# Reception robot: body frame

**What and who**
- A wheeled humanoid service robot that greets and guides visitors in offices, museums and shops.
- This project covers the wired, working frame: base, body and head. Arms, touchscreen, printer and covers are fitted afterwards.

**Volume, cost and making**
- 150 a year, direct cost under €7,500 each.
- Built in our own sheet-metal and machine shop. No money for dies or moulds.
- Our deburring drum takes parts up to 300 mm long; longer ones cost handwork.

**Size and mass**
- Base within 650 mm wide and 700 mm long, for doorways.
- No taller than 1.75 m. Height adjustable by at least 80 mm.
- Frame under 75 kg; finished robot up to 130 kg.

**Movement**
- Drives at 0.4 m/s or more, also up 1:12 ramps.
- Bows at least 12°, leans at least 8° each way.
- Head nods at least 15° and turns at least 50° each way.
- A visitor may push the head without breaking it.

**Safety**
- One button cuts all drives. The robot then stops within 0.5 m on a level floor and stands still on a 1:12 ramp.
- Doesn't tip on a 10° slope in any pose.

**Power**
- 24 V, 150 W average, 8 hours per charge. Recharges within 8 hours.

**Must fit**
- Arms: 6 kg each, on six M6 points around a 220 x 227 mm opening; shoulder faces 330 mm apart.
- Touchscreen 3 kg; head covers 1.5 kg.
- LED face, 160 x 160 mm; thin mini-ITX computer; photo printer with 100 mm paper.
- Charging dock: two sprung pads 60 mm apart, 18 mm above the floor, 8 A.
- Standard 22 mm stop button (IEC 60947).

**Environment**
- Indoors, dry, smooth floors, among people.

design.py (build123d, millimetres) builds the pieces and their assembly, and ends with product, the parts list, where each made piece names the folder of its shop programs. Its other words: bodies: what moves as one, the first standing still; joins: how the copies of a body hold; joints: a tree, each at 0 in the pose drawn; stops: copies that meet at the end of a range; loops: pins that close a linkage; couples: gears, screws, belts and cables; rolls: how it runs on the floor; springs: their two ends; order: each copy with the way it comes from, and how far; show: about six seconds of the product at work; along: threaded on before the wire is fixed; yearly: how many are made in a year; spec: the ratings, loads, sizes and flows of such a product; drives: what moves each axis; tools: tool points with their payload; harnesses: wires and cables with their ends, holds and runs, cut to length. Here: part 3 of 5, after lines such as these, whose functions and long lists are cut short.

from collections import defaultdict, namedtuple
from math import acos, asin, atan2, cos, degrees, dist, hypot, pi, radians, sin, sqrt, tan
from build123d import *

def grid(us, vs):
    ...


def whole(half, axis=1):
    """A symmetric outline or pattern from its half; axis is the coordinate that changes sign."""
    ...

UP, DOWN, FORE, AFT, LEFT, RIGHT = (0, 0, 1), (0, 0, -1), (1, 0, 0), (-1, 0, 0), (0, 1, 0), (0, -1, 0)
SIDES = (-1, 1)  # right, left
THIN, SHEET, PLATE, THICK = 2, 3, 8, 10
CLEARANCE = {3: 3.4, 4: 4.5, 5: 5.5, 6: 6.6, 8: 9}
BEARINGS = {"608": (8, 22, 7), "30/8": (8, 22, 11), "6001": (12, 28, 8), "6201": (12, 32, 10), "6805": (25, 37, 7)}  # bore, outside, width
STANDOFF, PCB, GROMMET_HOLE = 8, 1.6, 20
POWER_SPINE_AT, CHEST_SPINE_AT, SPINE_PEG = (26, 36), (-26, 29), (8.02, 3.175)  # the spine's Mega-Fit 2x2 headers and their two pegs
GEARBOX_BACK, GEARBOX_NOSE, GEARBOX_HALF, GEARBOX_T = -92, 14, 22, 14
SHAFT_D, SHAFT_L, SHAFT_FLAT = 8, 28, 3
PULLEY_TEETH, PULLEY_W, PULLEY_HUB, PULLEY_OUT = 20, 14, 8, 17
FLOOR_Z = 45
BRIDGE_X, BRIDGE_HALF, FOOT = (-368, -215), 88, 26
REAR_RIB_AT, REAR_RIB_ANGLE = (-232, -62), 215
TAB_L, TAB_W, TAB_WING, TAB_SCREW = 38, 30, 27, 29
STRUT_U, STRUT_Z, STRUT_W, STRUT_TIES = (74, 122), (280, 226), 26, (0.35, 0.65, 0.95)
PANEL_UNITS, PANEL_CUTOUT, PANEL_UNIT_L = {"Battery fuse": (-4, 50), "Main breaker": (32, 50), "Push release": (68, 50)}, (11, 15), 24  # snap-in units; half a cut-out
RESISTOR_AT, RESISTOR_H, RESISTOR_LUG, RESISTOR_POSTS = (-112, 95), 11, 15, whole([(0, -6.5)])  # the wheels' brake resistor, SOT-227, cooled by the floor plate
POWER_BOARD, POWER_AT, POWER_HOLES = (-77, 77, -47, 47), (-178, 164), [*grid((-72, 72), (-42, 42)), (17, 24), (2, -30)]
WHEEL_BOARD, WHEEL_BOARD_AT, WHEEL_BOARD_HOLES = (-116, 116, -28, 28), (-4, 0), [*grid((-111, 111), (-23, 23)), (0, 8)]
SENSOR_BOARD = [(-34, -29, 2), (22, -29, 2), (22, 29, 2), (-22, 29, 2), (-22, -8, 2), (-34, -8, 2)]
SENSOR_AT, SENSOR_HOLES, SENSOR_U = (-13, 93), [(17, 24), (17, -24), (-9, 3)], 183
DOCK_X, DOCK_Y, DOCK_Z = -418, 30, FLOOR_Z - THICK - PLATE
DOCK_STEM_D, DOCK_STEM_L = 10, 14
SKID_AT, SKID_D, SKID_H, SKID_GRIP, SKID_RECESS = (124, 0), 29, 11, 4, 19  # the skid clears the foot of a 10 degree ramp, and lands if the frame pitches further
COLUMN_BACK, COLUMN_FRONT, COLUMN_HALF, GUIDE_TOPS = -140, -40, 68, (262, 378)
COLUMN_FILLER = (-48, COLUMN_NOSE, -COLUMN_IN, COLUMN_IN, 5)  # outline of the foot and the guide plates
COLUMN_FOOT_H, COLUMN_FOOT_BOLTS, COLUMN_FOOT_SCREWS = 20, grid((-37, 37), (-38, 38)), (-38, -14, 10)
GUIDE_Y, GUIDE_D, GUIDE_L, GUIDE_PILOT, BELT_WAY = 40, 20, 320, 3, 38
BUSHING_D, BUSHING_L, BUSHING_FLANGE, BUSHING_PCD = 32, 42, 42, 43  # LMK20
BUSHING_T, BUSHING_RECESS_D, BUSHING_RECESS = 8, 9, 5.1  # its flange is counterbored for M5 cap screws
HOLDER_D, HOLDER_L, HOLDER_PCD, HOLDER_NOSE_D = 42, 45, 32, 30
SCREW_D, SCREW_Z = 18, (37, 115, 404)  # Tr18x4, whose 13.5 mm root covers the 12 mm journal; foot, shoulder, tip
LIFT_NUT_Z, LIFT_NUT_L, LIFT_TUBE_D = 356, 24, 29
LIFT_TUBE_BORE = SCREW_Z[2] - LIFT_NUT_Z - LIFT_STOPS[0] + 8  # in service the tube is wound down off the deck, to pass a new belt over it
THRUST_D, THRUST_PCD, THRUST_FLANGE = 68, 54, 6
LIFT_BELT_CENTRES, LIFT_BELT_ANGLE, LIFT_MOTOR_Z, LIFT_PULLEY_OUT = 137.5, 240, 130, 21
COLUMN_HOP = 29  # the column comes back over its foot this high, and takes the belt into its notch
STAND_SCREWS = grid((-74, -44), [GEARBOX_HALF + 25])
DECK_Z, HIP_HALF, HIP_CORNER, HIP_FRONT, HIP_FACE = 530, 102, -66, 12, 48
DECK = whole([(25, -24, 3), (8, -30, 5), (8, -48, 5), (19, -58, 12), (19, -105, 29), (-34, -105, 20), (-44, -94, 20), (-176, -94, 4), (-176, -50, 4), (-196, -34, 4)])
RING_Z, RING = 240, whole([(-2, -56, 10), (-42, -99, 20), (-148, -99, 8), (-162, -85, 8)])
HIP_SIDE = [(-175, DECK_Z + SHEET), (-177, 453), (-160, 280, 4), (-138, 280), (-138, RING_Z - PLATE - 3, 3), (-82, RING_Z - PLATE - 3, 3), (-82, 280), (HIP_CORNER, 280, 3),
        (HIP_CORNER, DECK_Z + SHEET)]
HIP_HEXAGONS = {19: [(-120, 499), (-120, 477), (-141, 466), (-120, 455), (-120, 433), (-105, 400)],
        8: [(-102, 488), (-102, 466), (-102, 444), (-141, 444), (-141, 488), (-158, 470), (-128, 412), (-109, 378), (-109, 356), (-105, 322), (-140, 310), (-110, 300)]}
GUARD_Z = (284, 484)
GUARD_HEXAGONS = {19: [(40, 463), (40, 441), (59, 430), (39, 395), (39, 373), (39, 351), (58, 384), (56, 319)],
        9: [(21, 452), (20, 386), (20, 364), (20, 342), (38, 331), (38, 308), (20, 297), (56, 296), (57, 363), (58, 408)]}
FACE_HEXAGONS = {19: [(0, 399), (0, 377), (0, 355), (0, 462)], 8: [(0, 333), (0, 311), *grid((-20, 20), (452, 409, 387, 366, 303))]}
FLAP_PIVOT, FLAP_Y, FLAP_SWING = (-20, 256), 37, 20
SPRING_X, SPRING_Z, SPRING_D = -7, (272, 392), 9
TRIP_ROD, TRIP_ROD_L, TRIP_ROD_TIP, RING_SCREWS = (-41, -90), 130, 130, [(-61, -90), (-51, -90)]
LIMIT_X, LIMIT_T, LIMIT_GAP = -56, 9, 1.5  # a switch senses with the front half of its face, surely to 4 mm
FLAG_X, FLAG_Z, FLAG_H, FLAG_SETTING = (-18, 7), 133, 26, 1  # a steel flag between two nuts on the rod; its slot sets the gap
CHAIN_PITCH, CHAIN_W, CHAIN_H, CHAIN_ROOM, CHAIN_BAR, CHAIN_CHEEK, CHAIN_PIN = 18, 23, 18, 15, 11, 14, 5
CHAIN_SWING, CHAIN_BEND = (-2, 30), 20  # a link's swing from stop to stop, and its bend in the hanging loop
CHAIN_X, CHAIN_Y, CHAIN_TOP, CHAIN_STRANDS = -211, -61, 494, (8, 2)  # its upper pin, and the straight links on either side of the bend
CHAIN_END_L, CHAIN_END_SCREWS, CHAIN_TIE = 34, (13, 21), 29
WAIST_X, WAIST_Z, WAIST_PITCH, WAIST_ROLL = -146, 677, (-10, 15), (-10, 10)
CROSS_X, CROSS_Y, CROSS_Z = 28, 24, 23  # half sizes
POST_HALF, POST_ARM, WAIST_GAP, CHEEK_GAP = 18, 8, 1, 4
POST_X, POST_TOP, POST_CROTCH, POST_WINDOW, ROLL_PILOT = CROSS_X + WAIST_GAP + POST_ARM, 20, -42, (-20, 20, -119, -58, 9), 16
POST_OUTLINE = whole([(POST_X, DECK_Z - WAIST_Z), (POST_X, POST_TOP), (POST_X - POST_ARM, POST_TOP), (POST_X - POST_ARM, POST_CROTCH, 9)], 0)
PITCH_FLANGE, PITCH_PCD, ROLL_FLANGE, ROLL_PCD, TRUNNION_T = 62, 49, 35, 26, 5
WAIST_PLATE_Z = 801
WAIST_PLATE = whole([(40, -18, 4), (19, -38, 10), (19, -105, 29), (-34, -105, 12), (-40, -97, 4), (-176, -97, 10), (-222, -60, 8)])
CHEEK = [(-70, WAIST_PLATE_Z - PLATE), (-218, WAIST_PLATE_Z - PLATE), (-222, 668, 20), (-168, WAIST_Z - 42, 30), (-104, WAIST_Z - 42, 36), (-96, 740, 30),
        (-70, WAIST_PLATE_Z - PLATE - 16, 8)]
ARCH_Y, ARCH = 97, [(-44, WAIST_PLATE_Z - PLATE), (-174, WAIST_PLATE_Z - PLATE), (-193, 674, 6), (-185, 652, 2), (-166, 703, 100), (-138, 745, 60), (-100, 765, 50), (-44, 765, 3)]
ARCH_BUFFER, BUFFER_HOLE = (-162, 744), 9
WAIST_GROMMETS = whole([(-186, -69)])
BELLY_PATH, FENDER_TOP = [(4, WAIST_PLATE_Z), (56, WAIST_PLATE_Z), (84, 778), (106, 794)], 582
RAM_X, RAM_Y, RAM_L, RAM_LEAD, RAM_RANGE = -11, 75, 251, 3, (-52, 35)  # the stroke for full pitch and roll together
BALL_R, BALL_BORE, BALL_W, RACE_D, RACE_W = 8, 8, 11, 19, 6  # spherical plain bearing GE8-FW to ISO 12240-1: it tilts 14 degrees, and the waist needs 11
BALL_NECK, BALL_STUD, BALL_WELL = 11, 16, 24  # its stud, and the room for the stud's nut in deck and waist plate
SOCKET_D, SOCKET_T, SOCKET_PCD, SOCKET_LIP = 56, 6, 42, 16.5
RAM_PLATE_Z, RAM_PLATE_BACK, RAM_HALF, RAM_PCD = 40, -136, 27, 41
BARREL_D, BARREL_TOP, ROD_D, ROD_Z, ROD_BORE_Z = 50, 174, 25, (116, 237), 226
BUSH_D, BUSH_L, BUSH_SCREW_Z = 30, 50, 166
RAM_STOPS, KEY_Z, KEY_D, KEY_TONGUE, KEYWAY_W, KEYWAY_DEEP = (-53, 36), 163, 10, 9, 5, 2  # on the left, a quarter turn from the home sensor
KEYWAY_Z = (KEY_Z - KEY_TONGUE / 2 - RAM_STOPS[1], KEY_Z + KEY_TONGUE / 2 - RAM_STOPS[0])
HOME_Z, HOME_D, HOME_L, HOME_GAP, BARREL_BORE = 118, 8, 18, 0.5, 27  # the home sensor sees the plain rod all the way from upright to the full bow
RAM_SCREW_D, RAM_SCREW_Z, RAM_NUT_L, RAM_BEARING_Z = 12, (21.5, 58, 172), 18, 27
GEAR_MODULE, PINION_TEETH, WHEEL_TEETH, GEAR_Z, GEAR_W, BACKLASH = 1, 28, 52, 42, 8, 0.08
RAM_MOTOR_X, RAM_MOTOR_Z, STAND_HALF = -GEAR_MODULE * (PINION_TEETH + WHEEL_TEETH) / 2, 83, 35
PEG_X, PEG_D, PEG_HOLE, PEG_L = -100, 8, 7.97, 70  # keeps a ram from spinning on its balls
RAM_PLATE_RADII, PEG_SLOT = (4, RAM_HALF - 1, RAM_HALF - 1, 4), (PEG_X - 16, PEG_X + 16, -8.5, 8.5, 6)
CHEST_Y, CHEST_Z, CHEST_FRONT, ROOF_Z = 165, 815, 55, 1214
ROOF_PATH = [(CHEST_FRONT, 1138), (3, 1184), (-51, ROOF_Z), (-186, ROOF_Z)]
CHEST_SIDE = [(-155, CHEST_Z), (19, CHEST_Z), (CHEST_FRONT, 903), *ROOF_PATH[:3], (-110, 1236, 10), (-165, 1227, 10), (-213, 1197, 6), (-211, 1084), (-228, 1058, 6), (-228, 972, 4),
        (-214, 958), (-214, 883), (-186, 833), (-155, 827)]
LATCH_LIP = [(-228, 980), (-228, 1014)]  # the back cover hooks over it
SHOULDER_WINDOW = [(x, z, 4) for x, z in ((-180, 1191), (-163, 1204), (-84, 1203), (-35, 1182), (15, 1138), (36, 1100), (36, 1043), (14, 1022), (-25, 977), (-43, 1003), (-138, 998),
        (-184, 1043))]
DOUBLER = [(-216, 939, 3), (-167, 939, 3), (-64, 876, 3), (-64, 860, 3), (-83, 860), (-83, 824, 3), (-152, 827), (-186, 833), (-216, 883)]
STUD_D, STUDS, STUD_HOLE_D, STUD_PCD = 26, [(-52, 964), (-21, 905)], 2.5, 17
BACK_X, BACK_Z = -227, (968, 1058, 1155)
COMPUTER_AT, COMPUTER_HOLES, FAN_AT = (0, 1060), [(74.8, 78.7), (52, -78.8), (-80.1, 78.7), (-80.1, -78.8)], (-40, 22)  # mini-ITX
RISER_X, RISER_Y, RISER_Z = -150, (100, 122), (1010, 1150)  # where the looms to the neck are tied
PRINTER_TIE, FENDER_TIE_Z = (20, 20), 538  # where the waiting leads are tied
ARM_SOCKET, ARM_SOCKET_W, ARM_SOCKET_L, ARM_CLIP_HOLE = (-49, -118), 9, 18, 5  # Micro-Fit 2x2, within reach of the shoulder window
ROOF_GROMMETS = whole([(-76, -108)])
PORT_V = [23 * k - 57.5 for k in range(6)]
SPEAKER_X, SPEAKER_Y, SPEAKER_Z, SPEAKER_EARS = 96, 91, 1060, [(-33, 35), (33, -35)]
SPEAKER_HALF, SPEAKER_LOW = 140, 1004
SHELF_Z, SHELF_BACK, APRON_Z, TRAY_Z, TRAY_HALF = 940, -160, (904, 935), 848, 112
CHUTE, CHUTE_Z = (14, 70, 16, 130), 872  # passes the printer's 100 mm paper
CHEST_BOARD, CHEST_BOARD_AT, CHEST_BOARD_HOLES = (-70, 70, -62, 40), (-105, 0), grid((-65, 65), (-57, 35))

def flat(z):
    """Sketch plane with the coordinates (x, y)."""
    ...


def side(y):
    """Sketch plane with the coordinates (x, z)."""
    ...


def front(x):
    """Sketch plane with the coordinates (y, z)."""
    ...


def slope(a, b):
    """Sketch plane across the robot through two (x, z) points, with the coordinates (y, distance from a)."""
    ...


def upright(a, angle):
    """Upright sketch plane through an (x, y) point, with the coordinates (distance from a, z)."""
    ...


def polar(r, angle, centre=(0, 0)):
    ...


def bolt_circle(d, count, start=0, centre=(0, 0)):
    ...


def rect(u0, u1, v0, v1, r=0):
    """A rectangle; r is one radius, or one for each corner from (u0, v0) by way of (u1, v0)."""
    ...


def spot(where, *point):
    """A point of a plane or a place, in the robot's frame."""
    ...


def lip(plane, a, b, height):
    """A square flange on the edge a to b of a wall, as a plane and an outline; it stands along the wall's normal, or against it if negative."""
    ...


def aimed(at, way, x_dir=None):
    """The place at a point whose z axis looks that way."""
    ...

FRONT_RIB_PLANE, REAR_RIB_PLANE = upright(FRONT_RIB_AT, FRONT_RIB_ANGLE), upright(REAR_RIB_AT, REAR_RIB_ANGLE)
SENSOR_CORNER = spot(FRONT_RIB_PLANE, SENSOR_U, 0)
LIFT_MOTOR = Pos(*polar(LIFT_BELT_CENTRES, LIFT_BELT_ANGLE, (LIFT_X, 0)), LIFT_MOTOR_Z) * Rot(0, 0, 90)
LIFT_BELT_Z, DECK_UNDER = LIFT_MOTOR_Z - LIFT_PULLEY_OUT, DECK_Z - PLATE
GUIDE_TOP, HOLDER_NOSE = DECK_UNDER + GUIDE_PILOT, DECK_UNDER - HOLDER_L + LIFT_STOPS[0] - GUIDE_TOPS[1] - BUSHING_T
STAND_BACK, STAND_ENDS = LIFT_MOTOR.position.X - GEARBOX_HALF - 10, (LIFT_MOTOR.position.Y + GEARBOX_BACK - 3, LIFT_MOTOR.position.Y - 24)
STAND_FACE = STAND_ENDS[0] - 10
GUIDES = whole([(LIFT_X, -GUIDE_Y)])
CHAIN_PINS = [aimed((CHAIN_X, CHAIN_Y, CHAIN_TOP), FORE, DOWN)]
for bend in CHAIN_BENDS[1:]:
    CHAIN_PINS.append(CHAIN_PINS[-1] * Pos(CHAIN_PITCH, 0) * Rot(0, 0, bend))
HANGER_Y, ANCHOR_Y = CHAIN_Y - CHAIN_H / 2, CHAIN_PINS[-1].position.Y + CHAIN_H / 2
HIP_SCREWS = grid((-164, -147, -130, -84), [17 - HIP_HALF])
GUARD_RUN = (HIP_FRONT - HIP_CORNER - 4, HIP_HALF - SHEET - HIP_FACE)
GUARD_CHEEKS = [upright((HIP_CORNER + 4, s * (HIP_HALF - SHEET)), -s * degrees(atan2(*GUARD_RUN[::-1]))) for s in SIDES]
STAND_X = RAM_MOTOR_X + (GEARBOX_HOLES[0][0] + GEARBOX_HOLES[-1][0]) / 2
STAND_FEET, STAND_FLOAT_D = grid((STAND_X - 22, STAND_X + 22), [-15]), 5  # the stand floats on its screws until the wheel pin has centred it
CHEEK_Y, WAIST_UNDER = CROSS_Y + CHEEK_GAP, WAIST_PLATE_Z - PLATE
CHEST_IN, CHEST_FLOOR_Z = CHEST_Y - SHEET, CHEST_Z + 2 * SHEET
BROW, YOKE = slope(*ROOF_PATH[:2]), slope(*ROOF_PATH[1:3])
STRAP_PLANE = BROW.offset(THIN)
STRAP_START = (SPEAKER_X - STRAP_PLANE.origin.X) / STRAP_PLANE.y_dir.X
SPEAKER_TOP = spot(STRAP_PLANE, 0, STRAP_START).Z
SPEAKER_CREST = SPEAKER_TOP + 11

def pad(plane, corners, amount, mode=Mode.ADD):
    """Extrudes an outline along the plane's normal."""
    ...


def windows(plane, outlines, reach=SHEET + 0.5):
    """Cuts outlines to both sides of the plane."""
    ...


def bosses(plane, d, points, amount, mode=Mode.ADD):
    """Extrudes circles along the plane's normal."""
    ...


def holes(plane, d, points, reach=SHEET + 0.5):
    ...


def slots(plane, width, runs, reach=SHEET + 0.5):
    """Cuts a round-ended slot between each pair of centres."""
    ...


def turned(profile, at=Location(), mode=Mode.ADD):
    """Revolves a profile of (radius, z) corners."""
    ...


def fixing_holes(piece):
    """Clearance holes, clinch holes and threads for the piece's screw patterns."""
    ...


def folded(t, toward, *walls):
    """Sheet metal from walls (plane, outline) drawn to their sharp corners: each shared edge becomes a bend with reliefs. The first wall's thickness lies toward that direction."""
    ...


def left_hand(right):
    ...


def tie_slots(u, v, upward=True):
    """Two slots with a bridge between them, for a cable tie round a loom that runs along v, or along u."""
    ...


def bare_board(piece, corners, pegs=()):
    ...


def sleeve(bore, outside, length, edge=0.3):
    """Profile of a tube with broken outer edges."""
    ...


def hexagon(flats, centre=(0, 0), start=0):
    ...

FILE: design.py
def make_top_tab():
    with BuildPart() as p:
        pad(flat(0), [(34, 414, 3), (62, 414, 3), (62, 480, 16), (36, 492, 4), (25, 488, 3), (28, 470), (28, 430)], SHEET)
        holes(flat(0), 5.5, [(38, 480)])
        fixing_holes("Top tab")
    return p.part


def make_cover_tab():
    w = TAB_W / 2
    with BuildPart() as p:
        folded(THIN, UP, (flat(0), whole([(0, -w), (-14, -w), (-TAB_L, -8, 4)])), lip(flat(0), (0, -w), (0, w), TAB_WING))
        fixing_holes("Cover tab")
    return p.part


def make_right_strut():
    rear, w = REAR_RIB_PLANE.offset(-SHEET), STRUT_W / 2
    a, b, (high, low) = spot(rear, STRUT_U[0], 0), spot(FRONT_RIB_PLANE, STRUT_U[1], 0), STRUT_Z
    span = (b - a).length
    line, web = [(0, high), (14, high), (span - 40, low), (span, low)], upright((a.X, a.Y), degrees(atan2(b.Y - a.Y, b.X - a.X)))
    with BuildPart() as p:
        folded(THIN, RIGHT, (web, [(u, z - w) for u, z in line] + [(u, z + w) for u, z in line[::-1]]),
               *[(plane, rect(u, u + 25, z - w, z + w, (0, 4, 4, 0))) for plane, u, z in zip((rear, FRONT_RIB_PLANE), STRUT_U, STRUT_Z)])
        windows(web, [slot for share in STRUT_TIES for slot in tie_slots(*between(*line[1:3], share), False)])  # for the skirt's looms
        fixing_holes("Right strut")
    return p.part


def make_left_strut():
    return left_hand(make_right_strut())


def make_sensor_bracket():
    x = SENSOR_CORNER.X
    with BuildPart() as p:
        folded(THIN, AFT, (FRONT_RIB_PLANE, rect(SENSOR_U, 208, 95, 127, (0, 3, 3, 0))), (side(SENSOR_CORNER.Y),
                [(x, 95), (x, 127), (-4, 127, 3), (-29, 106, 3), (-29, 86, 3), (-4, 62, 3), (11, 62, 3), (11, 95)]))
        fixing_holes("Sensor bracket")
    return p.part


def make_stop_button():
    with BuildPart() as p:
        turned([(0, -10), (11, -10), (11, 0), (14.5, 0), (14.5, 5), (10, 6), (10, 11), (20, 12), (20, 24, 5), (0, 26)])
    return p.part


def make_stop_contacts():
    with BuildPart() as p:
        bosses(flat(-38), 21, [(0, 0)], 28)
        holes(flat(-38), 3, whole([(0, 4)]), 8)
    return p.part


def make_stop_button_nut():
    with BuildPart() as p:
        turned(rect(11, 14.5, -7, 0))
    return p.part


def make_panel_unit(rocker=True):
    """A snap-in case with a rocker, or with a cap over a blade fuse."""
    wide, tall = (half - 0.1 for half in PANEL_CUTOUT)
    with BuildPart() as p:
        pad(flat(0), rect(-wide, wide, -tall, tall), -PANEL_UNIT_L)
        pad(flat(0), rect(-13, 13, -17, 17, 2), 2)
        pad(front(-9), [(-12, 2), (12, 2), (12, 8), (0, 4), (-12, 3)] if rocker else rect(-12, 12, 2, 9, (0, 0, 2, 2)), 18)
        pad(front(-4), whole([(-tall, -8), (-tall - 0.5, -THIN - 0.1)], 0), 8)
    return p.part


def make_brake_resistor():
    with BuildPart() as p:
        pad(flat(0), rect(-19, 19, -12.5, 12.5, 3), 2)
        pad(flat(0), rect(-10.5, 10.5, -12.5, 12.5, 1), RESISTOR_H)
        fixing_holes("Brake resistor")
    return p.part


def make_dock_insulator():
    with BuildPart() as p:
        pad(flat(DOCK_Z), rect(DOCK_X - 18, DOCK_X + 18, -72, 72, 8), PLATE)
        holes(flat(DOCK_Z), DOCK_STEM_D + 0.3, whole([(DOCK_X, DOCK_Y)]), PLATE)
        fixing_holes("Dock insulator")
    return p.part


def make_dock_contact():
    """Its threaded stem carries the current through the insulator."""
    r = DOCK_STEM_D / 2
    with BuildPart() as p:
        turned([(0, -9), (9, -9), (12, -6), (12, 0), (r, 0), (r, DOCK_STEM_L - 0.6), (r - 0.6, DOCK_STEM_L), (0, DOCK_STEM_L)])
        fixing_holes("Dock contact")
    return p.part


def make_nose_skid():
    r, bore = SKID_D / 2, CLEARANCE[6] / 2
    with BuildPart() as p:
        turned([(SKID_RECESS / 2, -SKID_H), (r, -SKID_H, 4), (r, 0), (bore, 0), (bore, -SKID_GRIP), (SKID_RECESS / 2, -SKID_GRIP)])
    return p.part


def make_power_board():
    (x, y), (u, v) = POWER_SPINE_AT, SPINE_PEG
    return bare_board("Power board", rect(*POWER_BOARD, 3), [(x + s * u, y - v) for s in SIDES])


def make_wheel_board():
    return bare_board("Wheel board", rect(*WHEEL_BOARD, 3))


def make_sensor_board():
    return bare_board("Sensor board", SENSOR_BOARD)


# ======== Lift and hips ========
def make_column():
    """A channel that stands on the floor plate, round its foot."""
    top, w = GUIDE_TOPS[1] + 4, COLUMN_HALF
    with BuildPart() as p:
        folded(SHEET, AFT, (front(COLUMN_FRONT), rect(-w, w, FLOOR_Z, top)), *[(side(s * w), rect(COLUMN_BACK, COLUMN_FRONT, FLOOR_Z, top)) for s in SIDES])
        windows(side(-w), [rect(COLUMN_BACK - 5, -100, LIFT_BELT_Z - COLUMN_HOP - 7, LIFT_BELT_Z + 10, 4)])
        fixing_holes("Column")
    return p.part


def make_column_foot():
    """Takes the upper body's tilting moment into the floor plate, and centres the column on the thrust housing."""
    r = THRUST_D / 2 + 0.05
    with BuildPart() as p:
        pad(flat(0), rect(*COLUMN_FILLER), COLUMN_FOOT_H)
        turned([(0, 0), (r, 0), (r, COLUMN_FOOT_H - 0.5), (r + 0.5, COLUMN_FOOT_H), (0, COLUMN_FOOT_H)], mode=Mode.SUBTRACT)
        fixing_holes("Column foot")
    return p.part


def make_guide_plate():
    """Two H7 seats for the bushings. The slot between them is open to the rear, so that a belt can be passed down the lift tube."""
    r = BUSHING_D / 2
    with BuildPart() as p:
        pad(flat(0), rect(*COLUMN_FILLER), -THICK)
        for s in SIDES:
            turned([(0, -THICK), (r, -THICK), (r, -0.5), (r + 0.5, 0), (0, 0)], Pos(0, s * GUIDE_Y), Mode.SUBTRACT)
        slots(flat(0), BELT_WAY, [((0, 0), (COLUMN_FILLER[0] - 1, 0))], THICK)
        fixing_holes("Guide plate")
    return p.part


def make_linear_bushing():
    w = BUSHING_FLANGE / 2
    with BuildPart() as p:
        pad(flat(0), rect(-w, w, -w, w, 5), BUSHING_T)
        turned(sleeve(GUIDE_D, BUSHING_D, BUSHING_L - 4, 0.5), Pos(0, 0, BUSHING_T - BUSHING_L))
        holes(flat(0), GUIDE_D + 0.04, [(0, 0)], BUSHING_L)
        holes(flat(BUSHING_T), BUSHING_RECESS_D, bolt_circle(BUSHING_PCD, 4, 45), BUSHING_RECESS)
        fixing_holes("Linear bushing")
    return p.part


def make_guide_shaft():
    with BuildPart() as p:
        turned(sleeve(0, GUIDE_D, GUIDE_L, 1), Pos(0, 0, -GUIDE_L))
        fixing_holes("Guide shaft")
    return p.part


def make_shaft_holder():
    """Its nose lands on the upper bushing's flange, as the lift's lower stop."""
    bore, r, nose = GUIDE_D / 2 + 0.01, HOLDER_D / 2, HOLDER_NOSE_D / 2
    with BuildPart() as p:
        turned([(bore, -HOLDER_NOSE), (nose - 0.5, -HOLDER_NOSE), (nose, 0.5 - HOLDER_NOSE), (nose, 0), *sleeve(2 * bore, 2 * r, HOLDER_L, 1)[1:]])
        chamfer(p.edges().filter_by(GeomType.CIRCLE).group_by(SortBy.RADIUS)[0], 0.5)
        fixing_holes("Shaft holder")
    return p.part


def make_lift_screw():
    (foot, shoulder, tip), r = SCREW_Z, SCREW_D / 2
    with BuildPart() as p:
        turned([(0, foot), (4, foot), (5, foot + 1), (5, FLOOR_Z + 2), (6, FLOOR_Z + 2.5), (6, shoulder), (r, shoulder), (r, tip - 2), (r - 2, tip), (0, tip)])
        pad(flat(LIFT_BELT_Z - PULLEY_W / 2 - PULLEY_HUB), rect(5, 7, -5, 5), PULLEY_HUB, Mode.SUBTRACT)
    return p.part


def make_screw_nut(bore, thread_d, collar, length):
    """Bronze lead screw nut with a collar and a fine thread outside."""
    with BuildPart() as p:
        turned([(bore / 2 + 0.05, -3), (collar / 2, -3), (collar / 2, 0), (thread_d / 2, 0), (thread_d / 2, length - 1), (thread_d / 2 - 1, length), (bore / 2 + 0.05, length)])
    return p.part


def make_lift_tube():
    r, length, deep = LIFT_TUBE_D / 2, DECK_UNDER - LIFT_NUT_Z, LIFT_TUBE_BORE
    with BuildPart() as p:
        turned([(12, 0), (r - 0.5, 0), (r, 0.5), (r, length - 0.5), (r - 0.5, length), (0, length), (0, deep + 4.1), (11.25, deep), (11.25, LIFT_NUT_L + 3), (12, LIFT_NUT_L + 3)])
        fixing_holes("Lift tube")
    return p.part


def make_thrust_housing():
    """Holds the screw's two 6201 bearings down on the floor plate."""
    r, deep = BEARINGS["6201"][1] / 2, 2 * BEARINGS["6201"][2]
    with BuildPart() as p:
        turned([(r + 0.5, 0), (THRUST_D / 2, 0), (THRUST_D / 2, THRUST_FLANGE), (21, THRUST_FLANGE), (21, deep + 3), (20, deep + 4), (r - 2.5, deep + 4), (r - 2.5, deep), (r, deep), (r, 0.5)])
        fixing_holes("Thrust housing")
    return p.part


def make_lift_spacer():
    with BuildPart() as p:
        turned(sleeve(12.2, 17, LIFT_BELT_Z - PULLEY_W / 2 - PULLEY_HUB - FLOOR_Z - 20))
    return p.part


def make_lift_motor_stand():
    wall, (outer, inner), low, face = front(STAND_BACK), STAND_ENDS, FLOOR_Z + SHEET, (FLOOR_Z + 10, LIFT_MOTOR_Z - 10)
    leg = [(outer, low), (inner, low), (inner, LIFT_MOTOR_Z), (outer, LIFT_MOTOR_Z), (outer, face[1]), (STAND_FACE, face[1]), (STAND_FACE, face[0]), (outer, face[0])]
    with BuildPart() as p:
        folded(SHEET, DOWN, (flat(LIFT_MOTOR_Z), rect(STAND_BACK, LIFT_MOTOR.position.X + GEARBOX_HALF + 3, outer, inner, (0, 4, 4, 0))), (wall, leg),
               lip(wall, (outer, low), (inner, low), -24), lip(wall, *leg[5:7], 32))
        windows(Plane(LIFT_MOTOR).offset(FLOOR_Z - LIFT_MOTOR_Z), [rect(u - 7, u + 7, v - 3.5, v + 3.5, 3) for u, v in STAND_SCREWS])  # slots to tension the belt
        fixing_holes("Lift motor stand")
    return p.part


def make_limit_switch():
    with BuildPart() as p:
        pad(side(0), rect(-15, 15, -9, 9, 1), LIMIT_T)
        fixing_holes("Limit switch")
    return p.part


def make_trip_rod():
    with BuildPart() as p:
        bosses(flat(0), 4, [(0, 0)], -TRIP_ROD_L)
    return p.part


def make_trip_flag():
    face = -COLUMN_HALF - LIMIT_T - LIMIT_GAP - TRIP_ROD[1]
    with BuildPart() as p:
        folded(THIN, UP, (flat(0), rect(*FLAG_X, -7, face, (3, 3, 0, 0))), (side(face), rect(*FLAG_X, 0, FLAG_H, (0, 0, 2, 2))))
        slots(flat(0), CLEARANCE[4], [whole([(0, FLAG_SETTING)])])
    return p.part


def chain_joint(x, outer):
    """Half a joint at x: two round outer cheeks with holes, or two inner ones with pins, and the room for the other pair."""
    w, room = CHAIN_W / 2, CHAIN_ROOM / 2
    cheek = (w - room) / 2 - 0.1
    for s in SIDES:
        holes(flat(s * (room if outer else w)), CHAIN_CHEEK + 0.4, [(x, 0)], cheek + 0.2)
        bosses(flat(s * (w - cheek if outer else room)), CHAIN_CHEEK, [(x, 0)], s * cheek)
        bosses(flat(s * room), CHAIN_PIN + 0.2 * outer, [(x, 0)], s * (w - room), Mode.SUBTRACT if outer else Mode.ADD)


def make_chain_link():
    """Two sides, whose slanted ends are the stops, and two crossbars."""
    h, w, room, gap = CHAIN_H / 2, CHAIN_W / 2, CHAIN_ROOM / 2, (CHAIN_PITCH - CHAIN_BAR) / 2
    back, belly = (h * tan(radians(abs(swing) / 2)) for swing in CHAIN_SWING)
    with BuildPart() as p:
        pad(flat(-w), [(0, 0), (back, -h), (CHAIN_PITCH - back, -h), (CHAIN_PITCH, 0), (CHAIN_PITCH - belly, h), (belly, h)], CHAIN_W)
        windows(front(0), [rect(-room, room, -room, room)], CHAIN_PITCH)
        windows(side(0), [rect(x - gap, x + gap, -room, room) for x in (0, CHAIN_PITCH)], CHAIN_H)
        chain_joint(0, True)
        chain_joint(CHAIN_PITCH, False)
    return p.part


def make_chain_end(piece, outer):
    """An open channel with two screw holes in its floor, and a tongue that the cables are tied to."""
    h, w, room = CHAIN_H / 2, CHAIN_W / 2, CHAIN_ROOM / 2
    with BuildPart() as p:
        pad(flat(-w), [(3.5, -h), (CHAIN_END_L, -h), (CHAIN_END_L, -room + 2), (CHAIN_TIE - 4, -room + 2), (CHAIN_TIE - 8, h), (3.5, h)], CHAIN_W)
        pad(front(0), rect(-room, h, -room, room), CHAIN_TIE - 4, Mode.SUBTRACT)
        windows(flat(0), [rect(CHAIN_TIE - 2.5, CHAIN_TIE + 2.5, -h, -room)], room)
        windows(side(-room), [rect(CHAIN_TIE - 2.5, CHAIN_TIE + 2.5, s * 4, s * room) for s in SIDES])
        chain_joint(0, outer)
        fixing_holes(piece)
    return p.part


def make_chain_hanger():
    """Lies on the right hip side's flange, under its two rear screws."""
    back, nose, top, (x, y) = CHAIN_X - CHAIN_W / 2, CHAIN_X + 26, DECK_Z + SHEET + THIN, HIP_SCREWS[1]
    with BuildPart() as p:
        folded(THIN, DOWN, (flat(top), [(back, HANGER_Y), (back, HANGER_Y - 11, 3), (nose, y - 9, 3), (x + 8, y - 9, 3), (x + 8, y + 8, 3), (nose, y + 8), (nose, HANGER_Y)]),
               (side(HANGER_Y), [(back, top), (back, CHAIN_TOP + 6, 3), (back + CHAIN_W, CHAIN_TOP + 6, 3), (nose, top - 12, 3), (nose, top)]))
        fixing_holes("Chain hanger")
    return p.part


def make_chain_anchor():
    """An angle on the rib tie."""
    x, low = REAR_RIB_AT[0], CHAIN_PINS[-1].position.Z + 6
    with BuildPart() as p:
        folded(THIN, FORE, (front(x), rect(ANCHOR_Y - 34, ANCHOR_Y + THIN, low, 438, (3, 0, 0, 3))), (side(ANCHOR_Y + THIN), rect(x, CHAIN_X + CHAIN_W / 2, low, 438, (0, 3, 12, 0))))
        fixing_holes("Chain anchor")
    return p.part


def make_deck(pilots=True):
    """Without its pilots it is the laser-cut blank."""
    with BuildPart() as p:
        pad(flat(DECK_Z), DECK, -PLATE)
        holes(flat(DECK_Z), BALL_WELL, whole([(RAM_X, RAM_Y)]), PLATE)
        holes(flat(DECK_Z), PEG_HOLE, whole([(RAM_X + PEG_X, RAM_Y)]), PLATE)
        holes(flat(DECK_Z), CLEARANCE[8], GUIDES, PLATE)
        for at in GUIDES * pilots:  # H7 pilots space the shafts
            turned([(0, 0), (GUIDE_D / 2 + 0.3, 0), (GUIDE_D / 2, 0.3), (GUIDE_D / 2, GUIDE_PILOT), (0, GUIDE_PILOT)], Pos(*at, DECK_UNDER), Mode.SUBTRACT)
        fixing_holes("Deck")
    return p.part


def make_hip_ring():
    with BuildPart() as p:
        pad(flat(RING_Z), RING, -PLATE)
        windows(flat(RING_Z), [rect(COLUMN_BACK - 5, COLUMN_FRONT + 5, -COLUMN_HALF - LIMIT_T - 5, COLUMN_HALF + 6, 6)], PLATE)  # it passes the upper limit switch and its lead
        fixing_holes("Hip ring")
    return p.part


def honeycomb(plane, pattern):
    windows(plane, [hexagon(flats, at) for flats, points in pattern.items() for at in points])


def make_right_hip_side():
    wall = side(-HIP_HALF)
    with BuildPart() as p:
        folded(SHEET, LEFT, (wall, HIP_SIDE), lip(wall, HIP_SIDE[0], HIP_SIDE[-1], -FOOT))
        honeycomb(wall, HIP_HEXAGONS)
        windows(wall, [rect(-131, -121, 360, 386, 2), rect(-98, -88, 354, 384, 2)])
        holes(flat(DECK_Z), PEG_D + 4, [(RAM_X + PEG_X, -RAM_Y)])
        fixing_holes("Right hip side")
    return p.part


def make_left_hip_side():
    return left_hand(make_right_hip_side())


def make_hip_guard():
    w = HIP_HALF - SHEET
    with BuildPart() as p:
        folded(THIN, AFT, (front(HIP_FRONT), rect(-HIP_FACE, HIP_FACE, *GUARD_Z)), *[(cheek, rect(0, hypot(*GUARD_RUN), *GUARD_Z)) for cheek in GUARD_CHEEKS],
               *[(side(s * w), rect(-90, HIP_CORNER + 4, *GUARD_Z, (3, 0, 0, 3))) for s in SIDES])
        honeycomb(front(HIP_FRONT), FACE_HEXAGONS)
        for cheek in GUARD_CHEEKS:
            honeycomb(cheek.shift_origin(spot(cheek, -7, 0)), GUARD_HEXAGONS)
            windows(cheek, [[(72, 322, 3), (83, 322, 3), (83, 406, 7), (66, 406, 7), (66, 384, 5), (72, 378)]])  # keyhole to hook the spring through
        fixing_holes("Hip guard")
    return p.part


def make_flap_bracket():
    w, x = FLAP_Y - 1.5, FLAP_PIVOT[0]
    with BuildPart() as p:
        folded(THIN, UP, (flat(RING_Z), rect(x - 12, x + 10, -w, w)), *[(side(s * w), rect(x - 12, x + 10, RING_Z, FLAP_PIVOT[1] + 10, (0, 0, 8, 8))) for s in SIDES])
        fixing_holes("Flap bracket")
    return p.part


def make_flap():
    """Sprung carrier of the front cover's apron: its tail rests on the ring, and its chin meets the ring when it is pushed down."""
    x, z = FLAP_PIVOT
    chin = polar(hypot(12, z - RING_Z), FLAP_SWING - degrees(atan2(z - RING_Z, 12)), FLAP_PIVOT)
    ear = [(HIP_FRONT - 2, 250), (HIP_FRONT - 2, SPRING_Z[0]), (x - 4, SPRING_Z[0], 6), (x - 13, z + 4, 6), (x - 13, RING_Z), (x - 7, RING_Z), (x, RING_Z + 4), chin, (chin[0] + 5, 250)]
    with BuildPart() as p:
        folded(THIN, AFT, (front(HIP_FRONT - 2), rect(-FLAP_Y - 1, FLAP_Y + 1, 250, SPRING_Z[0])), *[(side(s * (FLAP_Y + 1)), ear) for s in SIDES])
        holes(side(0), 8.3, [FLAP_PIVOT], 50)
        holes(side(0), 3, [(SPRING_X, SPRING_Z[0] - 4)], 50)
    return p.part


def make_flap_pivot():
    with BuildPart() as p:
        turned([(2.25, 0), (3.7, 0), (4, 0.3), (4, 3), (9, 3), (9, 8.5), (8.5, 9), (2.25, 9)])
    return p.part


def make_flap_spring():
    with BuildPart() as p:
        turned(rect(SPRING_D / 2 - 1, SPRING_D / 2, 0, SPRING_Z[1] - SPRING_Z[0]))
    return p.part


# ======== Waist ========
def make_waist_post():
    with BuildPart() as p:
        pad(side(POST_HALF), POST_OUTLINE, 2 * POST_HALF)
        windows(side(0), [rect(*POST_WINDOW)], POST_HALF)
        holes(front(0), ROLL_PILOT, [(0, 0)], POST_X)
        fixing_holes("Waist post")
    return p.part


def make_waist_cross():
    with BuildPart() as p:
        Box(2 * CROSS_X, 2 * CROSS_Y, 2 * CROSS_Z)
        holes(side(0), 32, [(0, 0)], CROSS_Y)
        for s in SIDES:
            for number, at, way in (("6805", (0, s * CROSS_Y, 0), (0, -s, 0)), ("6001", (s * CROSS_X, 0, 0), (-s, 0, 0))):
                r, deep = BEARINGS[number][1] / 2, BEARINGS[number][2]
                turned([(0, 0), (r + 0.4, 0), (r, 0.4), (r, deep), (r - 2.5, deep), (r - 2.5, deep + 1), (0, deep + 1)], aimed(at, way), Mode.SUBTRACT)
    return p.part


def trunnion(flange, pilot, reach, number, hollow):
    """Profile of a flanged pin: a pilot through its wall, then a journal in the bearing."""
    r, end = BEARINGS[number][0] / 2, -reach - BEARINGS[number][2]
    return [(r - 0.5, end), (r, end + 0.5), (r, -reach), (pilot / 2 - 0.3, -reach), (pilot / 2, 0.3 - reach), (pilot / 2, 0), (flange / 2, 0), (flange / 2, TRUNNION_T - 0.5),
            (flange / 2 - 0.5, TRUNNION_T), *hollow, (hollow[-1][0], end)]


def make_roll_trunnion():
    with BuildPart() as p:
        turned(trunnion(ROLL_FLANGE, ROLL_PILOT - 0.03, POST_ARM + WAIST_GAP, "6001", [(0, TRUNNION_T)]))
        fixing_holes("Roll trunnion")
    return p.part


def make_pitch_trunnion():
    with BuildPart() as p:
        turned(trunnion(PITCH_FLANGE, 28, SHEET + CHEEK_GAP, "6805", [(17, TRUNNION_T), (16, TRUNNION_T - 2), (9.5, TRUNNION_T - 2)]))
        fixing_holes("Pitch trunnion")
    return p.part


def make_right_cheek():
    wall = side(-CHEEK_Y)
    with BuildPart() as p:
        folded(SHEET, RIGHT, (wall, CHEEK), lip(wall, CHEEK[0], CHEEK[1], 28))
        holes(wall, 28.2, [(WAIST_X, WAIST_Z)])
        windows(wall, tie_slots(-135, 752, False))
        fixing_holes("Right cheek")
    return p.part


def make_left_cheek():
    return left_hand(make_right_cheek())


def make_waist_plate():
    with BuildPart() as p:
        pad(flat(WAIST_PLATE_Z), WAIST_PLATE, -PLATE)
        windows(flat(WAIST_PLATE_Z), [rect(-205, -90, -20, 20, 10), rect(-70, -5, -32, 32, 10)], PLATE)
        holes(flat(WAIST_PLATE_Z), BALL_WELL, whole([(RAM_X, RAM_Y)]), PLATE)
        holes(flat(WAIST_PLATE_Z), GROMMET_HOLE, WAIST_GROMMETS, PLATE)
        fixing_holes("Waist plate")
    return p.part


def make_right_arch():
    wall = side(-ARCH_Y)
    with BuildPart() as p:
        folded(SHEET, LEFT, (wall, ARCH), lip(wall, ARCH[0], ARCH[1], -23))
        windows(wall, [*tie_slots(-163, 768), *tie_slots(-175, 716)])
        holes(wall, BUFFER_HOLE, [ARCH_BUFFER])
        fixing_holes("Right arch")
    return p.part


def make_left_arch():
    return left_hand(make_right_arch())


def make_arch_buffer():
    """The waist's cover lies on it."""
    r = BUFFER_HOLE / 2
    with BuildPart() as p:
        turned([(1.5, 4), (10, 4, 1), (10, 0), (r, 0), (r, -SHEET), (r + 1, -SHEET), (r - 1, -SHEET - 2), (1.5, -SHEET - 2)])
    return p.part


def make_belly_tab():
    with BuildPart() as p:
        folded(SHEET, UP, *[(slope(a, b), rect(-14, 14, 0, dist(a, b))) for a, b in zip(BELLY_PATH, BELLY_PATH[1:])])
        fixing_holes("Belly tab")
    return p.part


def make_ball_socket():
    """Half a housing. The two halves clamp the ball joint's outer ring, which centres them on each other."""
    r, seat, lip_r = SOCKET_D / 2, RACE_D / 2, SOCKET_LIP / 2
    with BuildPart() as p:
        turned([(seat + 0.3, 0), (r - 0.5, 0), (r, 0.5), (r, SOCKET_T - 0.5), (r - 0.5, SOCKET_T), (lip_r + 2, SOCKET_T), (lip_r, SOCKET_T - 2), (lip_r, RACE_W / 2), (seat, RACE_W / 2),
                (seat, 0.3)])
        fixing_holes("Ball socket")
    return p.part


def make_ball_joint_inner_ring():
    with BuildPart() as p:
        Sphere(BALL_R)
        turned(rect(BALL_BORE / 2, BALL_R + 1, -BALL_W / 2, BALL_W / 2), mode=Mode.INTERSECT)
    return p.part


def make_ball_joint_outer_ring():
    with BuildPart() as p:
        turned(sleeve(0, RACE_D, RACE_W), Pos(0, 0, -RACE_W / 2))
        Sphere(BALL_R + 0.02, mode=Mode.SUBTRACT)
    return p.part


def ball_stud(z, way):
    """Profile from the axis to the shoulder of a threaded stud, for a ball joint at z; way is 1 if it points up."""
    r = BALL_BORE / 2
    return [(0, z + way * BALL_STUD), (r - 0.8, z + way * BALL_STUD), (r, z + way * (BALL_STUD - 0.8)), (r, z - way * BALL_W / 2), (BALL_NECK / 2, z - way * BALL_W / 2)]

def make_ram_foot():
    top, neck, r = RAM_PLATE_Z - PLATE, BALL_NECK / 2, BARREL_D / 2
    with BuildPart() as p:
        turned([*ball_stud(0, -1), (neck, 6.5), (8, 11), (14, top - 6), (r, top - 6), (r, top), (11.3, top), (11, top - 0.3), (11, RAM_BEARING_Z), (8.5, RAM_BEARING_Z),
                (8.5, RAM_SCREW_Z[0] - 1), (0, RAM_SCREW_Z[0] - 1)])
        fixing_holes("Ram foot")
    return p.part


def make_ram_plate():
    with BuildPart() as p:
        pad(flat(0), rect(RAM_PLATE_BACK, RAM_HALF, -RAM_HALF, RAM_HALF, RAM_PLATE_RADII), -PLATE)
        turned([(0, -PLATE), (11.3, -PLATE), (11, 0.3 - PLATE), (11, -2), (9, -2), (9, 0), (0, 0)], mode=Mode.SUBTRACT)
        windows(flat(0), [rect(*PEG_SLOT)], PLATE)
        holes(flat(0), SHAFT_D, [(RAM_MOTOR_X, 0)], PLATE)  # reamed with the bearing's seat, at the gears' centre distance
        holes(flat(0), STAND_FLOAT_D, whole(STAND_FEET), PLATE)
        fixing_holes("Ram plate")
    return p.part


def make_barrel():
    r, high, seat = BARREL_D / 2, BARREL_TOP - RAM_PLATE_Z, BUSH_D / 2
    with BuildPart() as p:
        turned([(16, 0), (RAM_HALF, 0), (RAM_HALF, 14), (r, 16), (r, high - 1), (r - 1, high), (seat + 0.5, high), (seat, high - 0.5), (seat, high - BUSH_L),
                (BARREL_BORE / 2, high - BUSH_L), (BARREL_BORE / 2, 20), (16, 20)])
        for plane, d, z in ((side(0), KEY_D, KEY_Z), (front(0), HOME_D, HOME_Z)):
            bosses(plane, d, [(0, z - RAM_PLATE_Z)], -BARREL_D, Mode.SUBTRACT)
        pad(flat(0), rect(-r - 4, -9, -r - 4, r + 4), GEAR_Z + GEAR_W + 1.5 - RAM_PLATE_Z, Mode.SUBTRACT)  # the wheel reaches in here
        fixing_holes("Barrel")
    return p.part


def make_rod_bush():
    with BuildPart() as p:
        turned(sleeve(ROD_D, BUSH_D + 0.08, BUSH_L, 0.6))
        bosses(front(0), CLEARANCE[4], [(0, BUSH_SCREW_Z - BARREL_TOP + BUSH_L)], BUSH_D, Mode.SUBTRACT)
        bosses(side(0), KEY_D + 0.5, [(0, KEY_Z - BARREL_TOP + BUSH_L)], -BUSH_D, Mode.SUBTRACT)
    return p.part


def make_ram_rod():
    (low, high), r, neck, deep = ROD_Z, ROD_D / 2 - 0.09, BALL_NECK / 2, ROD_BORE_Z  # 0.1 of play once the pressed bush has closed
    with BuildPart() as p:
        turned([(9, low), (r - 0.8, low), (r, low + 0.8), (r, high - 2), (r - 1, high - 1), (8, high - 1), (neck, RAM_L - 6.5), *ball_stud(RAM_L, 1)[::-1], (0, deep + 3), (8.25, deep),
                (8.25, low + RAM_NUT_L + 3), (9, low + RAM_NUT_L + 3)])
        slots(side(ROD_D / 2), KEYWAY_W, [((0, KEYWAY_Z[0] + KEYWAY_W / 2), (0, KEYWAY_Z[1] - KEYWAY_W / 2))], KEYWAY_DEEP)
        fixing_holes("Ram rod")
    return p.part


def make_ram_key():
    """A bronze plug whose round-ended tongue slides in the rod's keyway and fills its ends; z runs outward from the ram's axis."""
    r, tip, root, rim = KEY_D / 2 - 0.01, ROD_D / 2 - KEYWAY_DEEP + 0.15, ROD_D / 2 + 0.2, BARREL_D / 2
    with BuildPart() as p:
        turned([(0, root), (r, root), (r, rim), (6.5, rim), (6.5, rim + 2), (0, rim + 2)])
        with BuildSketch(flat(tip)):
            SlotOverall(KEY_TONGUE, KEYWAY_W - 0.1)
        extrude(amount=root - tip)
    return p.part


def make_wheel_pin():
    """Pressed into the ram plate; the wheel's free end runs on it."""
    seat, journal, top = SHAFT_D / 2 + 0.02, SHAFT_D / 2 - 0.025, GEAR_Z + GEAR_W + 2 - RAM_PLATE_Z
    with BuildPart() as p:
        turned([(0, -PLATE - 2), (5.5, -PLATE - 2), (5.5, -PLATE), (seat, -PLATE), (seat, -0.5), (journal, 0), (journal, top - 1), (journal - 1, top), (0, top)])
    return p.part


def make_home_sensor():
    with BuildPart() as p:
        turned(sleeve(0, HOME_D, HOME_L, 0.5))
    return p.part


def make_ram_screw():
    (foot, shoulder, tip), r = RAM_SCREW_Z, RAM_SCREW_D / 2
    with BuildPart() as p:
        turned([(0, foot), (3.2, foot), (4, foot + 0.8), (4, shoulder), (r, shoulder), (r, tip - 1.5), (r - 1.5, tip), (0, tip)])
        pad(flat(shoulder - 7), rect(SHAFT_FLAT, 5, -4, 4), 6, Mode.SUBTRACT)
    return p.part


def tooth_half_angle(teeth, module, r, backlash):
    """Half the angle that a 20 degree involute tooth takes up at a radius."""
    pitch = teeth * module / 2
    roll = acos(min(1, pitch * cos(radians(20)) / r))
    return degrees((pi * module / 2 - backlash) / (2 * pitch) + tan(radians(20)) - radians(20) - tan(roll) + roll)


def spur_teeth(teeth):
    radii = [GEAR_MODULE * (teeth / 2 + k) for k in (-1.25, 0, 1)]
    flanks = [[polar(r, 360 * k / teeth + s * tooth_half_angle(teeth, GEAR_MODULE, r, BACKLASH)) for r in radii[::-s]] for k in range(teeth) for s in SIDES]
    with BuildSketch() as sketch:
        with BuildLine():
            for flank, following in zip(flanks, flanks[1:] + flanks[:1]):
                ThreePointArc(*flank)
                Line(flank[-1], following[0])
        make_face()
    extrude(sketch.sketch, GEAR_W, dir=UP)


def make_ram_pinion():
    with BuildPart() as p:
        spur_teeth(PINION_TEETH)
        turned([(0, -4), (6, -4), (6, 0), (10, 0), (10, RAM_SCREW_Z[1] - GEAR_Z), (0, RAM_SCREW_Z[1] - GEAR_Z)])
        holes(flat(0), SHAFT_D, [(0, 0)], 40)
        fixing_holes("Ram pinion")
    return p.part


def make_ram_wheel():
    with BuildPart() as p:
        spur_teeth(WHEEL_TEETH)
        bosses(flat(0), 20, [(0, 0)], RAM_MOTOR_Z - GEAR_Z - 6)
        holes(flat(0), SHAFT_D, [(0, 0)], 40)
        fixing_holes("Ram wheel")
    return p.part


def make_motor_stand():
    high, w, wall = RAM_MOTOR_Z - RAM_PLATE_Z, STAND_HALF, side(-RAM_HALF)
    with BuildPart() as p:
        folded(THIN, LEFT, (wall, rect(-w, w, 0, high)), lip(wall, (-w, 0), (w, 0), -19), lip(wall, (-w, high), (w, high), -RAM_HALF - 24))
        holes(flat(0), GEAR_MODULE * (WHEEL_TEETH + 4), [(s * (RAM_MOTOR_X - STAND_X), 0) for s in SIDES])
        fixing_holes("Motor stand")
    return p.part


def make_right_ram_guard():
    y, knee, tail = -RAM_Y - RAM_HALF - THIN, 651, [(-162, 618), (-162, 587)]
    brim = Plane((0, y, knee), x_dir=FORE, z_dir=(0, -cos(radians(15)), sin(radians(15))))
    with BuildPart() as p:
        folded(THIN, LEFT, (side(y), [(-113, 578, 3), (-47, 578, 2), (-47, 593), (-26, 593, 3), (-26, knee), (-97, knee), (-99, 640), (-113, 634, 3), (-113, tail[0][1], 2), *tail, (-125, tail[1][1])]),
               (brim, [(-97, 0), (-26, 0), (-30, 24, 4), (-76, 24, 6), (-92, 12, 6)]), lip(side(y), *tail, -24))
        fixing_holes("Right ram guard")
    return p.part


def make_left_ram_guard():
    return left_hand(make_right_ram_guard())


def make_ram_fender():
    wall, top = front(DECK[0][0]), FENDER_TOP
    with BuildPart() as p:
        folded(THIN, FORE, (wall, whole([(-24, DECK_UNDER - 3, 3), (-24, 548, 6), (-88, 552, 10), (-88, top)], 0)), lip(wall, (-88, top), (88, top), 16))
        windows(wall, tie_slots(0, FENDER_TIE_Z))
        fixing_holes("Ram fender")
    return p.part


def make_guide_peg():
    with BuildPart() as p:
        turned(sleeve(0, PEG_D, PEG_L, 0.5))
    return p.part


# ======== Chest ========
def make_chest_spacer():
    with BuildPart() as p:
        turned(sleeve(CLEARANCE[6], 16, CHEST_Z + SHEET - WAIST_PLATE_Z, 0.5))
    return p.part


def make_chest_floor():
    w, plane = CHEST_Y - 8, flat(CHEST_Z + SHEET)
    with BuildPart() as p:
        folded(SHEET, UP, (plane, rect(-155, 17, -w, w)), lip(plane, (17, 14 - w), (17, w - 14), 18))
        windows(plane, [rect(-120, -20, -45, 45, 12)])
        fixing_holes("Chest floor")
    return p.part


def between(a, b, share):
    return tuple(u + (v - u) * share for u, v in zip(a, b))


def make_right_chest_side():
    wall = side(-CHEST_Y)
    with BuildPart() as p:
        folded(SHEET, LEFT, (wall, CHEST_SIDE), lip(wall, CHEST_SIDE[0], (10, CHEST_Z), -FOOT), lip(wall, *[between(*CHEST_SIDE[1:3], f) for f in (0.12, 0.95)], -19),
               lip(wall, (CHEST_FRONT, 905), (CHEST_FRONT, 1128), -23), lip(wall, *LATCH_LIP, 19))
        windows(wall, [SHOULDER_WINDOW])
        holes(wall, 4, [(-175, 968), (34, 922), (-36, 843)])
        fixing_holes("Right chest side")
    return p.part


def make_left_chest_side():
    return left_hand(make_right_chest_side())


def make_doubler():
    with BuildPart() as p:
        pad(side(0), DOUBLER, SHEET)
        holes(side(0), 4, [(-194, 910)])
        fixing_holes("Doubler")
    return p.part


def make_side_tab():
    with BuildPart() as p:
        pad(side(0), rect(22, 76, 959, 997, 3), THIN)
        fixing_holes("Side tab")
    return p.part


def make_pin_stud():
    r = STUD_D / 2
    with BuildPart() as p:
        turned([(2.1, 0), (r, 0), (r, 7), (r - 1, 8), (5, 8), (5, 27.5), (4.5, 28), (2.1, 28)])
        fixing_holes("Pin stud")
    return p.part


def make_round_stud():
    with BuildPart() as p:
        turned(sleeve(0, STUD_D, 12, 1))
        holes(flat(0), STUD_HOLE_D, bolt_circle(STUD_PCD, 4, 45), 12)
        fixing_holes("Round stud")
    return p.part


def make_chest_back():
    (low, waist, high), wall = BACK_Z, front(BACK_X)
    with BuildPart() as p:
        folded(THIN, FORE, (wall, whole([(-CHEST_IN, low), (-CHEST_IN, waist), (-135, waist + 10), (-135, high + 40, 10)], 0)),
                *[lip(wall, (s * CHEST_IN, low), (s * CHEST_IN, waist), 20) for s in SIDES])
        windows(wall, [slot for s in SIDES for y, z in grid(RISER_Y, RISER_Z) for slot in tie_slots(s * y, z)])
        fixing_holes("Chest back")
    return p.part


def make_card_shelf():
    low = SHELF_Z - THIN
    plane = flat(low)
    with BuildPart() as p:
        folded(THIN, UP, (plane, whole([(44, -CHEST_IN), (-210, -CHEST_IN), (-210, -110, 4), (SHELF_BACK, -80, 4)])), lip(plane, (SHELF_BACK, -72), (SHELF_BACK, 72), -24),
               *[(side(s * CHEST_IN), [(-210, low), (44, low), (44, low + 20, 3), (-190, low + 20, 3), (-190, low + 40, 3), (-206, low + 40, 3), (-206, low + 26), (-210, low + 20)]) for s in SIDES])
        windows(plane, [slot for at in (*whole([(10, -70), *grid([RISER_X], RISER_Y)]), PRINTER_TIE) for slot in tie_slots(*at, False)])
        holes(plane, ARM_CLIP_HOLE, whole([ARM_SOCKET]), THIN)
        windows(front(SHELF_BACK), [slot for y in (-60, -26, 60) for slot in tie_slots(y, SHELF_Z - 18)])
        fixing_holes("Card shelf")
    return p.part


def make_roof():
    w, planes = CHEST_IN, [slope(a, b) for a, b in zip(ROOF_PATH, ROOF_PATH[1:])]
    lengths = [dist(a, b) for a, b in zip(ROOF_PATH, ROOF_PATH[1:])]
    tabs = [(0, 16, 40), (1, 15, 48), (2, lengths[2] - 19, lengths[2])]
    with BuildPart() as p:
        folded(THIN, DOWN, *[(plane, rect(-w, w, 0, length)) for plane, length in zip(planes, lengths)],
               *[lip(planes[k], (s * w, a), (s * w, b), -18) for k, a, b in tabs for s in SIDES], lip(planes[2], (20 - w, lengths[2]), (w - 20, lengths[2]), -18))
        windows(BROW, [rect(-58, 58, 22, 60, 3), *tie_slots(30, 11)])
        holes(BROW, 4.5, whole([(-143, 27), (-84, 57), (-85, 26)], 0))
        windows(flat(ROOF_Z), [rect(-150, -118, -16, 16, 8), *[rect(-150, -92, s * (w - 12), s * (w + 5), 3) for s in SIDES]])
        holes(flat(ROOF_Z), GROMMET_HOLE, ROOF_GROMMETS)
        fixing_holes("Roof")
    return p.part


def make_cable_duct():
    with BuildPart() as p:
        pad(side(24), rect(-16, 16, -16, 0, 1.5), 48)
        windows(side(0), [rect(-14.8, 14.8, -14.8, -1.2)], 24)
        windows(flat(0), [rect(-16, 16, v - 0.5, v + 0.5) for v in (-7, 3)], 0.5)
    return p.part


def make_speaker_panel():
    w, wall, low = SPEAKER_HALF, front(SPEAKER_X), SPEAKER_LOW
    face = [(-w, low), (-15, low), (-15, 1032, 2), (40, 1032, 2), (40, low), (w, low), (w, SPEAKER_TOP), (46, SPEAKER_TOP), (46, SPEAKER_CREST), (-46, SPEAKER_CREST),
            (-46, SPEAKER_TOP), (-w, SPEAKER_TOP)]
    with BuildPart() as p:
        folded(THIN, AFT, (wall, face), *[lip(wall, (s * w, low), (s * w, SPEAKER_TOP - 8), -50) for s in SIDES], lip(wall, (-46, SPEAKER_CREST), (14, SPEAKER_CREST), -20),
               *[(STRAP_PLANE, rect(s * 62, s * (w - 6), STRAP_START, 20, (0, 0, 3, 3))) for s in SIDES])
        holes(wall, 70, [(s * SPEAKER_Y, SPEAKER_Z) for s in SIDES])
        windows(STRAP_PLANE, [rect(s * 76, s * 114, STRAP_START + 10, STRAP_START + 34, 2) for s in SIDES])
        fixing_holes("Speaker panel")
    return p.part


def make_speaker():
    with BuildPart() as p:
        turned([(0, -38), (24, -38), (24, -22), (34.5, -4), (34.5, 0), (43, 0), (43, 10, 2), (38, 10, 1), (37, 3), (34, 5, 2), (31, 2), (14, -12), (0, -12)])
        for y, z in SPEAKER_EARS:
            with BuildSketch(), Locations((0.9 * y, 0.9 * z)):
                SlotOverall(19, 10, rotation=degrees(atan2(z, y)))
            extrude(amount=2)
        fixing_holes("Speaker")
    return p.part


def make_speaker_dome():
    with BuildPart() as p:
        turned([(0, -12), (8, -12), (13, -2), (13, 2, 1), (9, 2), (7, 0), (5, 4, 4), (0, 5)])
    return p.part


def make_camera_bracket():
    path = [(SPEAKER_X, 1034), (SPEAKER_X, 1053), (SPEAKER_X + 16, 1053), (SPEAKER_X + 16, 1078), (SPEAKER_X, 1095), (SPEAKER_X, 1111)]
    with BuildPart() as p:
        folded(THIN, FORE, *[(slope(a, b), rect(-42, 42, 0, dist(a, b))) for a, b in zip(path, path[1:])])
        windows(slope(*path[3:5]), [rect(y - 9, y + 9, 5.5, 18) for y in (-26, 0, 26)])
        windows(front(SPEAKER_X + 16), [rect(y - 2, y + 2, 1063, 1070) for y in (-28, -19, -10, 32)])
        holes(front(SPEAKER_X + 16), 2.5, [(10, 1063)])
        fixing_holes("Camera bracket")
    return p.part


def make_apron():
    w, x = CHEST_Y, CHEST_FRONT
    with BuildPart() as p:
        folded(THIN, FORE, (front(x), rect(-w, w, *APRON_Z, (3, 3, 0, 0))), (flat(APRON_Z[1]), whole([(x, -w), (x + 15, -w, 3), (x + 15, -130, 20), (x + 42, -60, 200)])))
        fixing_holes("Apron")
    return p.part


def make_printer_tray():
    w, plane, low, x = TRAY_HALF, flat(TRAY_Z), CHEST_FLOOR_Z + THIN, CHEST_FRONT - THIN
    top = [(-140, -w), (36, -w, 4), (36, -28), (x, -28), (x, -8), (36, -8), (36, -3), (CHUTE[1] + 4, -3, 3), (CHUTE[1] + 4, CHUTE[3] + 4, 3), (10, CHUTE[3] + 4, 3), (10, w), (-140, w)]
    with BuildPart() as p:
        folded(THIN, DOWN, (plane, top), *[(side(s * w), rect(-140, -4, low, TRAY_Z)) for s in SIDES], *[lip(side(s * w), (-140, low), (-4, low), -s * 18) for s in SIDES],
               lip(plane, (x, -28), (x, -8), 74))
        windows(plane, [rect(-115, -25, s * 15, s * 85, 8) for s in SIDES])
        fixing_holes("Printer tray")
    return p.part


def make_photo_chute():
    back, nose, right, left = CHUTE
    with BuildPart() as p:
        folded(THIN, DOWN, (flat(CHUTE_Z), rect(*CHUTE)), (side(right), rect(back, nose, TRAY_Z + THIN, CHUTE_Z)), (side(left), rect(back, nose, TRAY_Z + 0.3, CHUTE_Z)),
               lip(side(right), (back, TRAY_Z + THIN), (nose, TRAY_Z + THIN), 18))
        fixing_holes("Photo chute")
    return p.part


def make_tray_latch():
    with BuildPart() as p:
        pad(flat(TRAY_Z - THIN), rect(20, 40, -36, 26, 2), -13)
        windows(front(40), [rect(-28, 18, TRAY_Z - 16, TRAY_Z - 8)], 3)
        fixing_holes("Tray latch")
    return p.part


def make_computer():
    with BuildPart() as p:
        pad(flat(0), rect(-85, 85, -85, 85, 2), PCB)
        for box, high in (((-62, 8, -58, -27), 8), ((-62, 8, -80, -63), 5), ((-84, -76, -60, -25), 10), ((20, 42, -50, -28), 6), ((16, 46, 10, 62), 4), ((-60, 30, 74, 82), 9)):
            pad(flat(PCB), rect(*box), high)
        bosses(flat(PCB), 7, grid((18, 30, 42), (-70, -12)), 8)
        fixing_holes("Computer")
    return p.part


def make_computer_ports():
    with BuildPart() as p:
        pad(flat(PCB), rect(62, 85, -66, 66), 2)
        for v in PORT_V:
            pad(flat(PCB), rect(62, 85, v - 8.5, v + 8.5), 16)
        windows(front(85), [rect(v - 7, v + 7, PCB + 5, PCB + 11) for v in PORT_V], 13)
    return p.part


def make_computer_cooler():
    with BuildPart() as p:
        with BuildSketch(flat(PCB)), Locations(FAN_AT):
            Circle(22)
            with PolarLocations(32, 36):
                Rectangle(24, 1.6)
        extrude(amount=24)
        turned(rect(40, 43, PCB + 22, PCB + 44), Pos(*FAN_AT))
    return p.part


def make_computer_fan():
    with BuildPart() as p:
        bosses(flat(PCB + 24), 32, [FAN_AT], 24)
        for turn in range(0, 360, 40):
            pad(Plane(Pos(*FAN_AT, PCB + 38) * Rot(0, 0, turn) * Rot(32, 0, 0)), [(13, -5), (36, -9, 3), (36, 15, 3), (13, 5)], 1.2)
    return p.part


def make_chest_board():
    (x, y), (u, v) = CHEST_SPINE_AT, SPINE_PEG
    return bare_board("Chest board", rect(*CHEST_BOARD, 3), [(x + s * u, y + v) for s in SIDES])
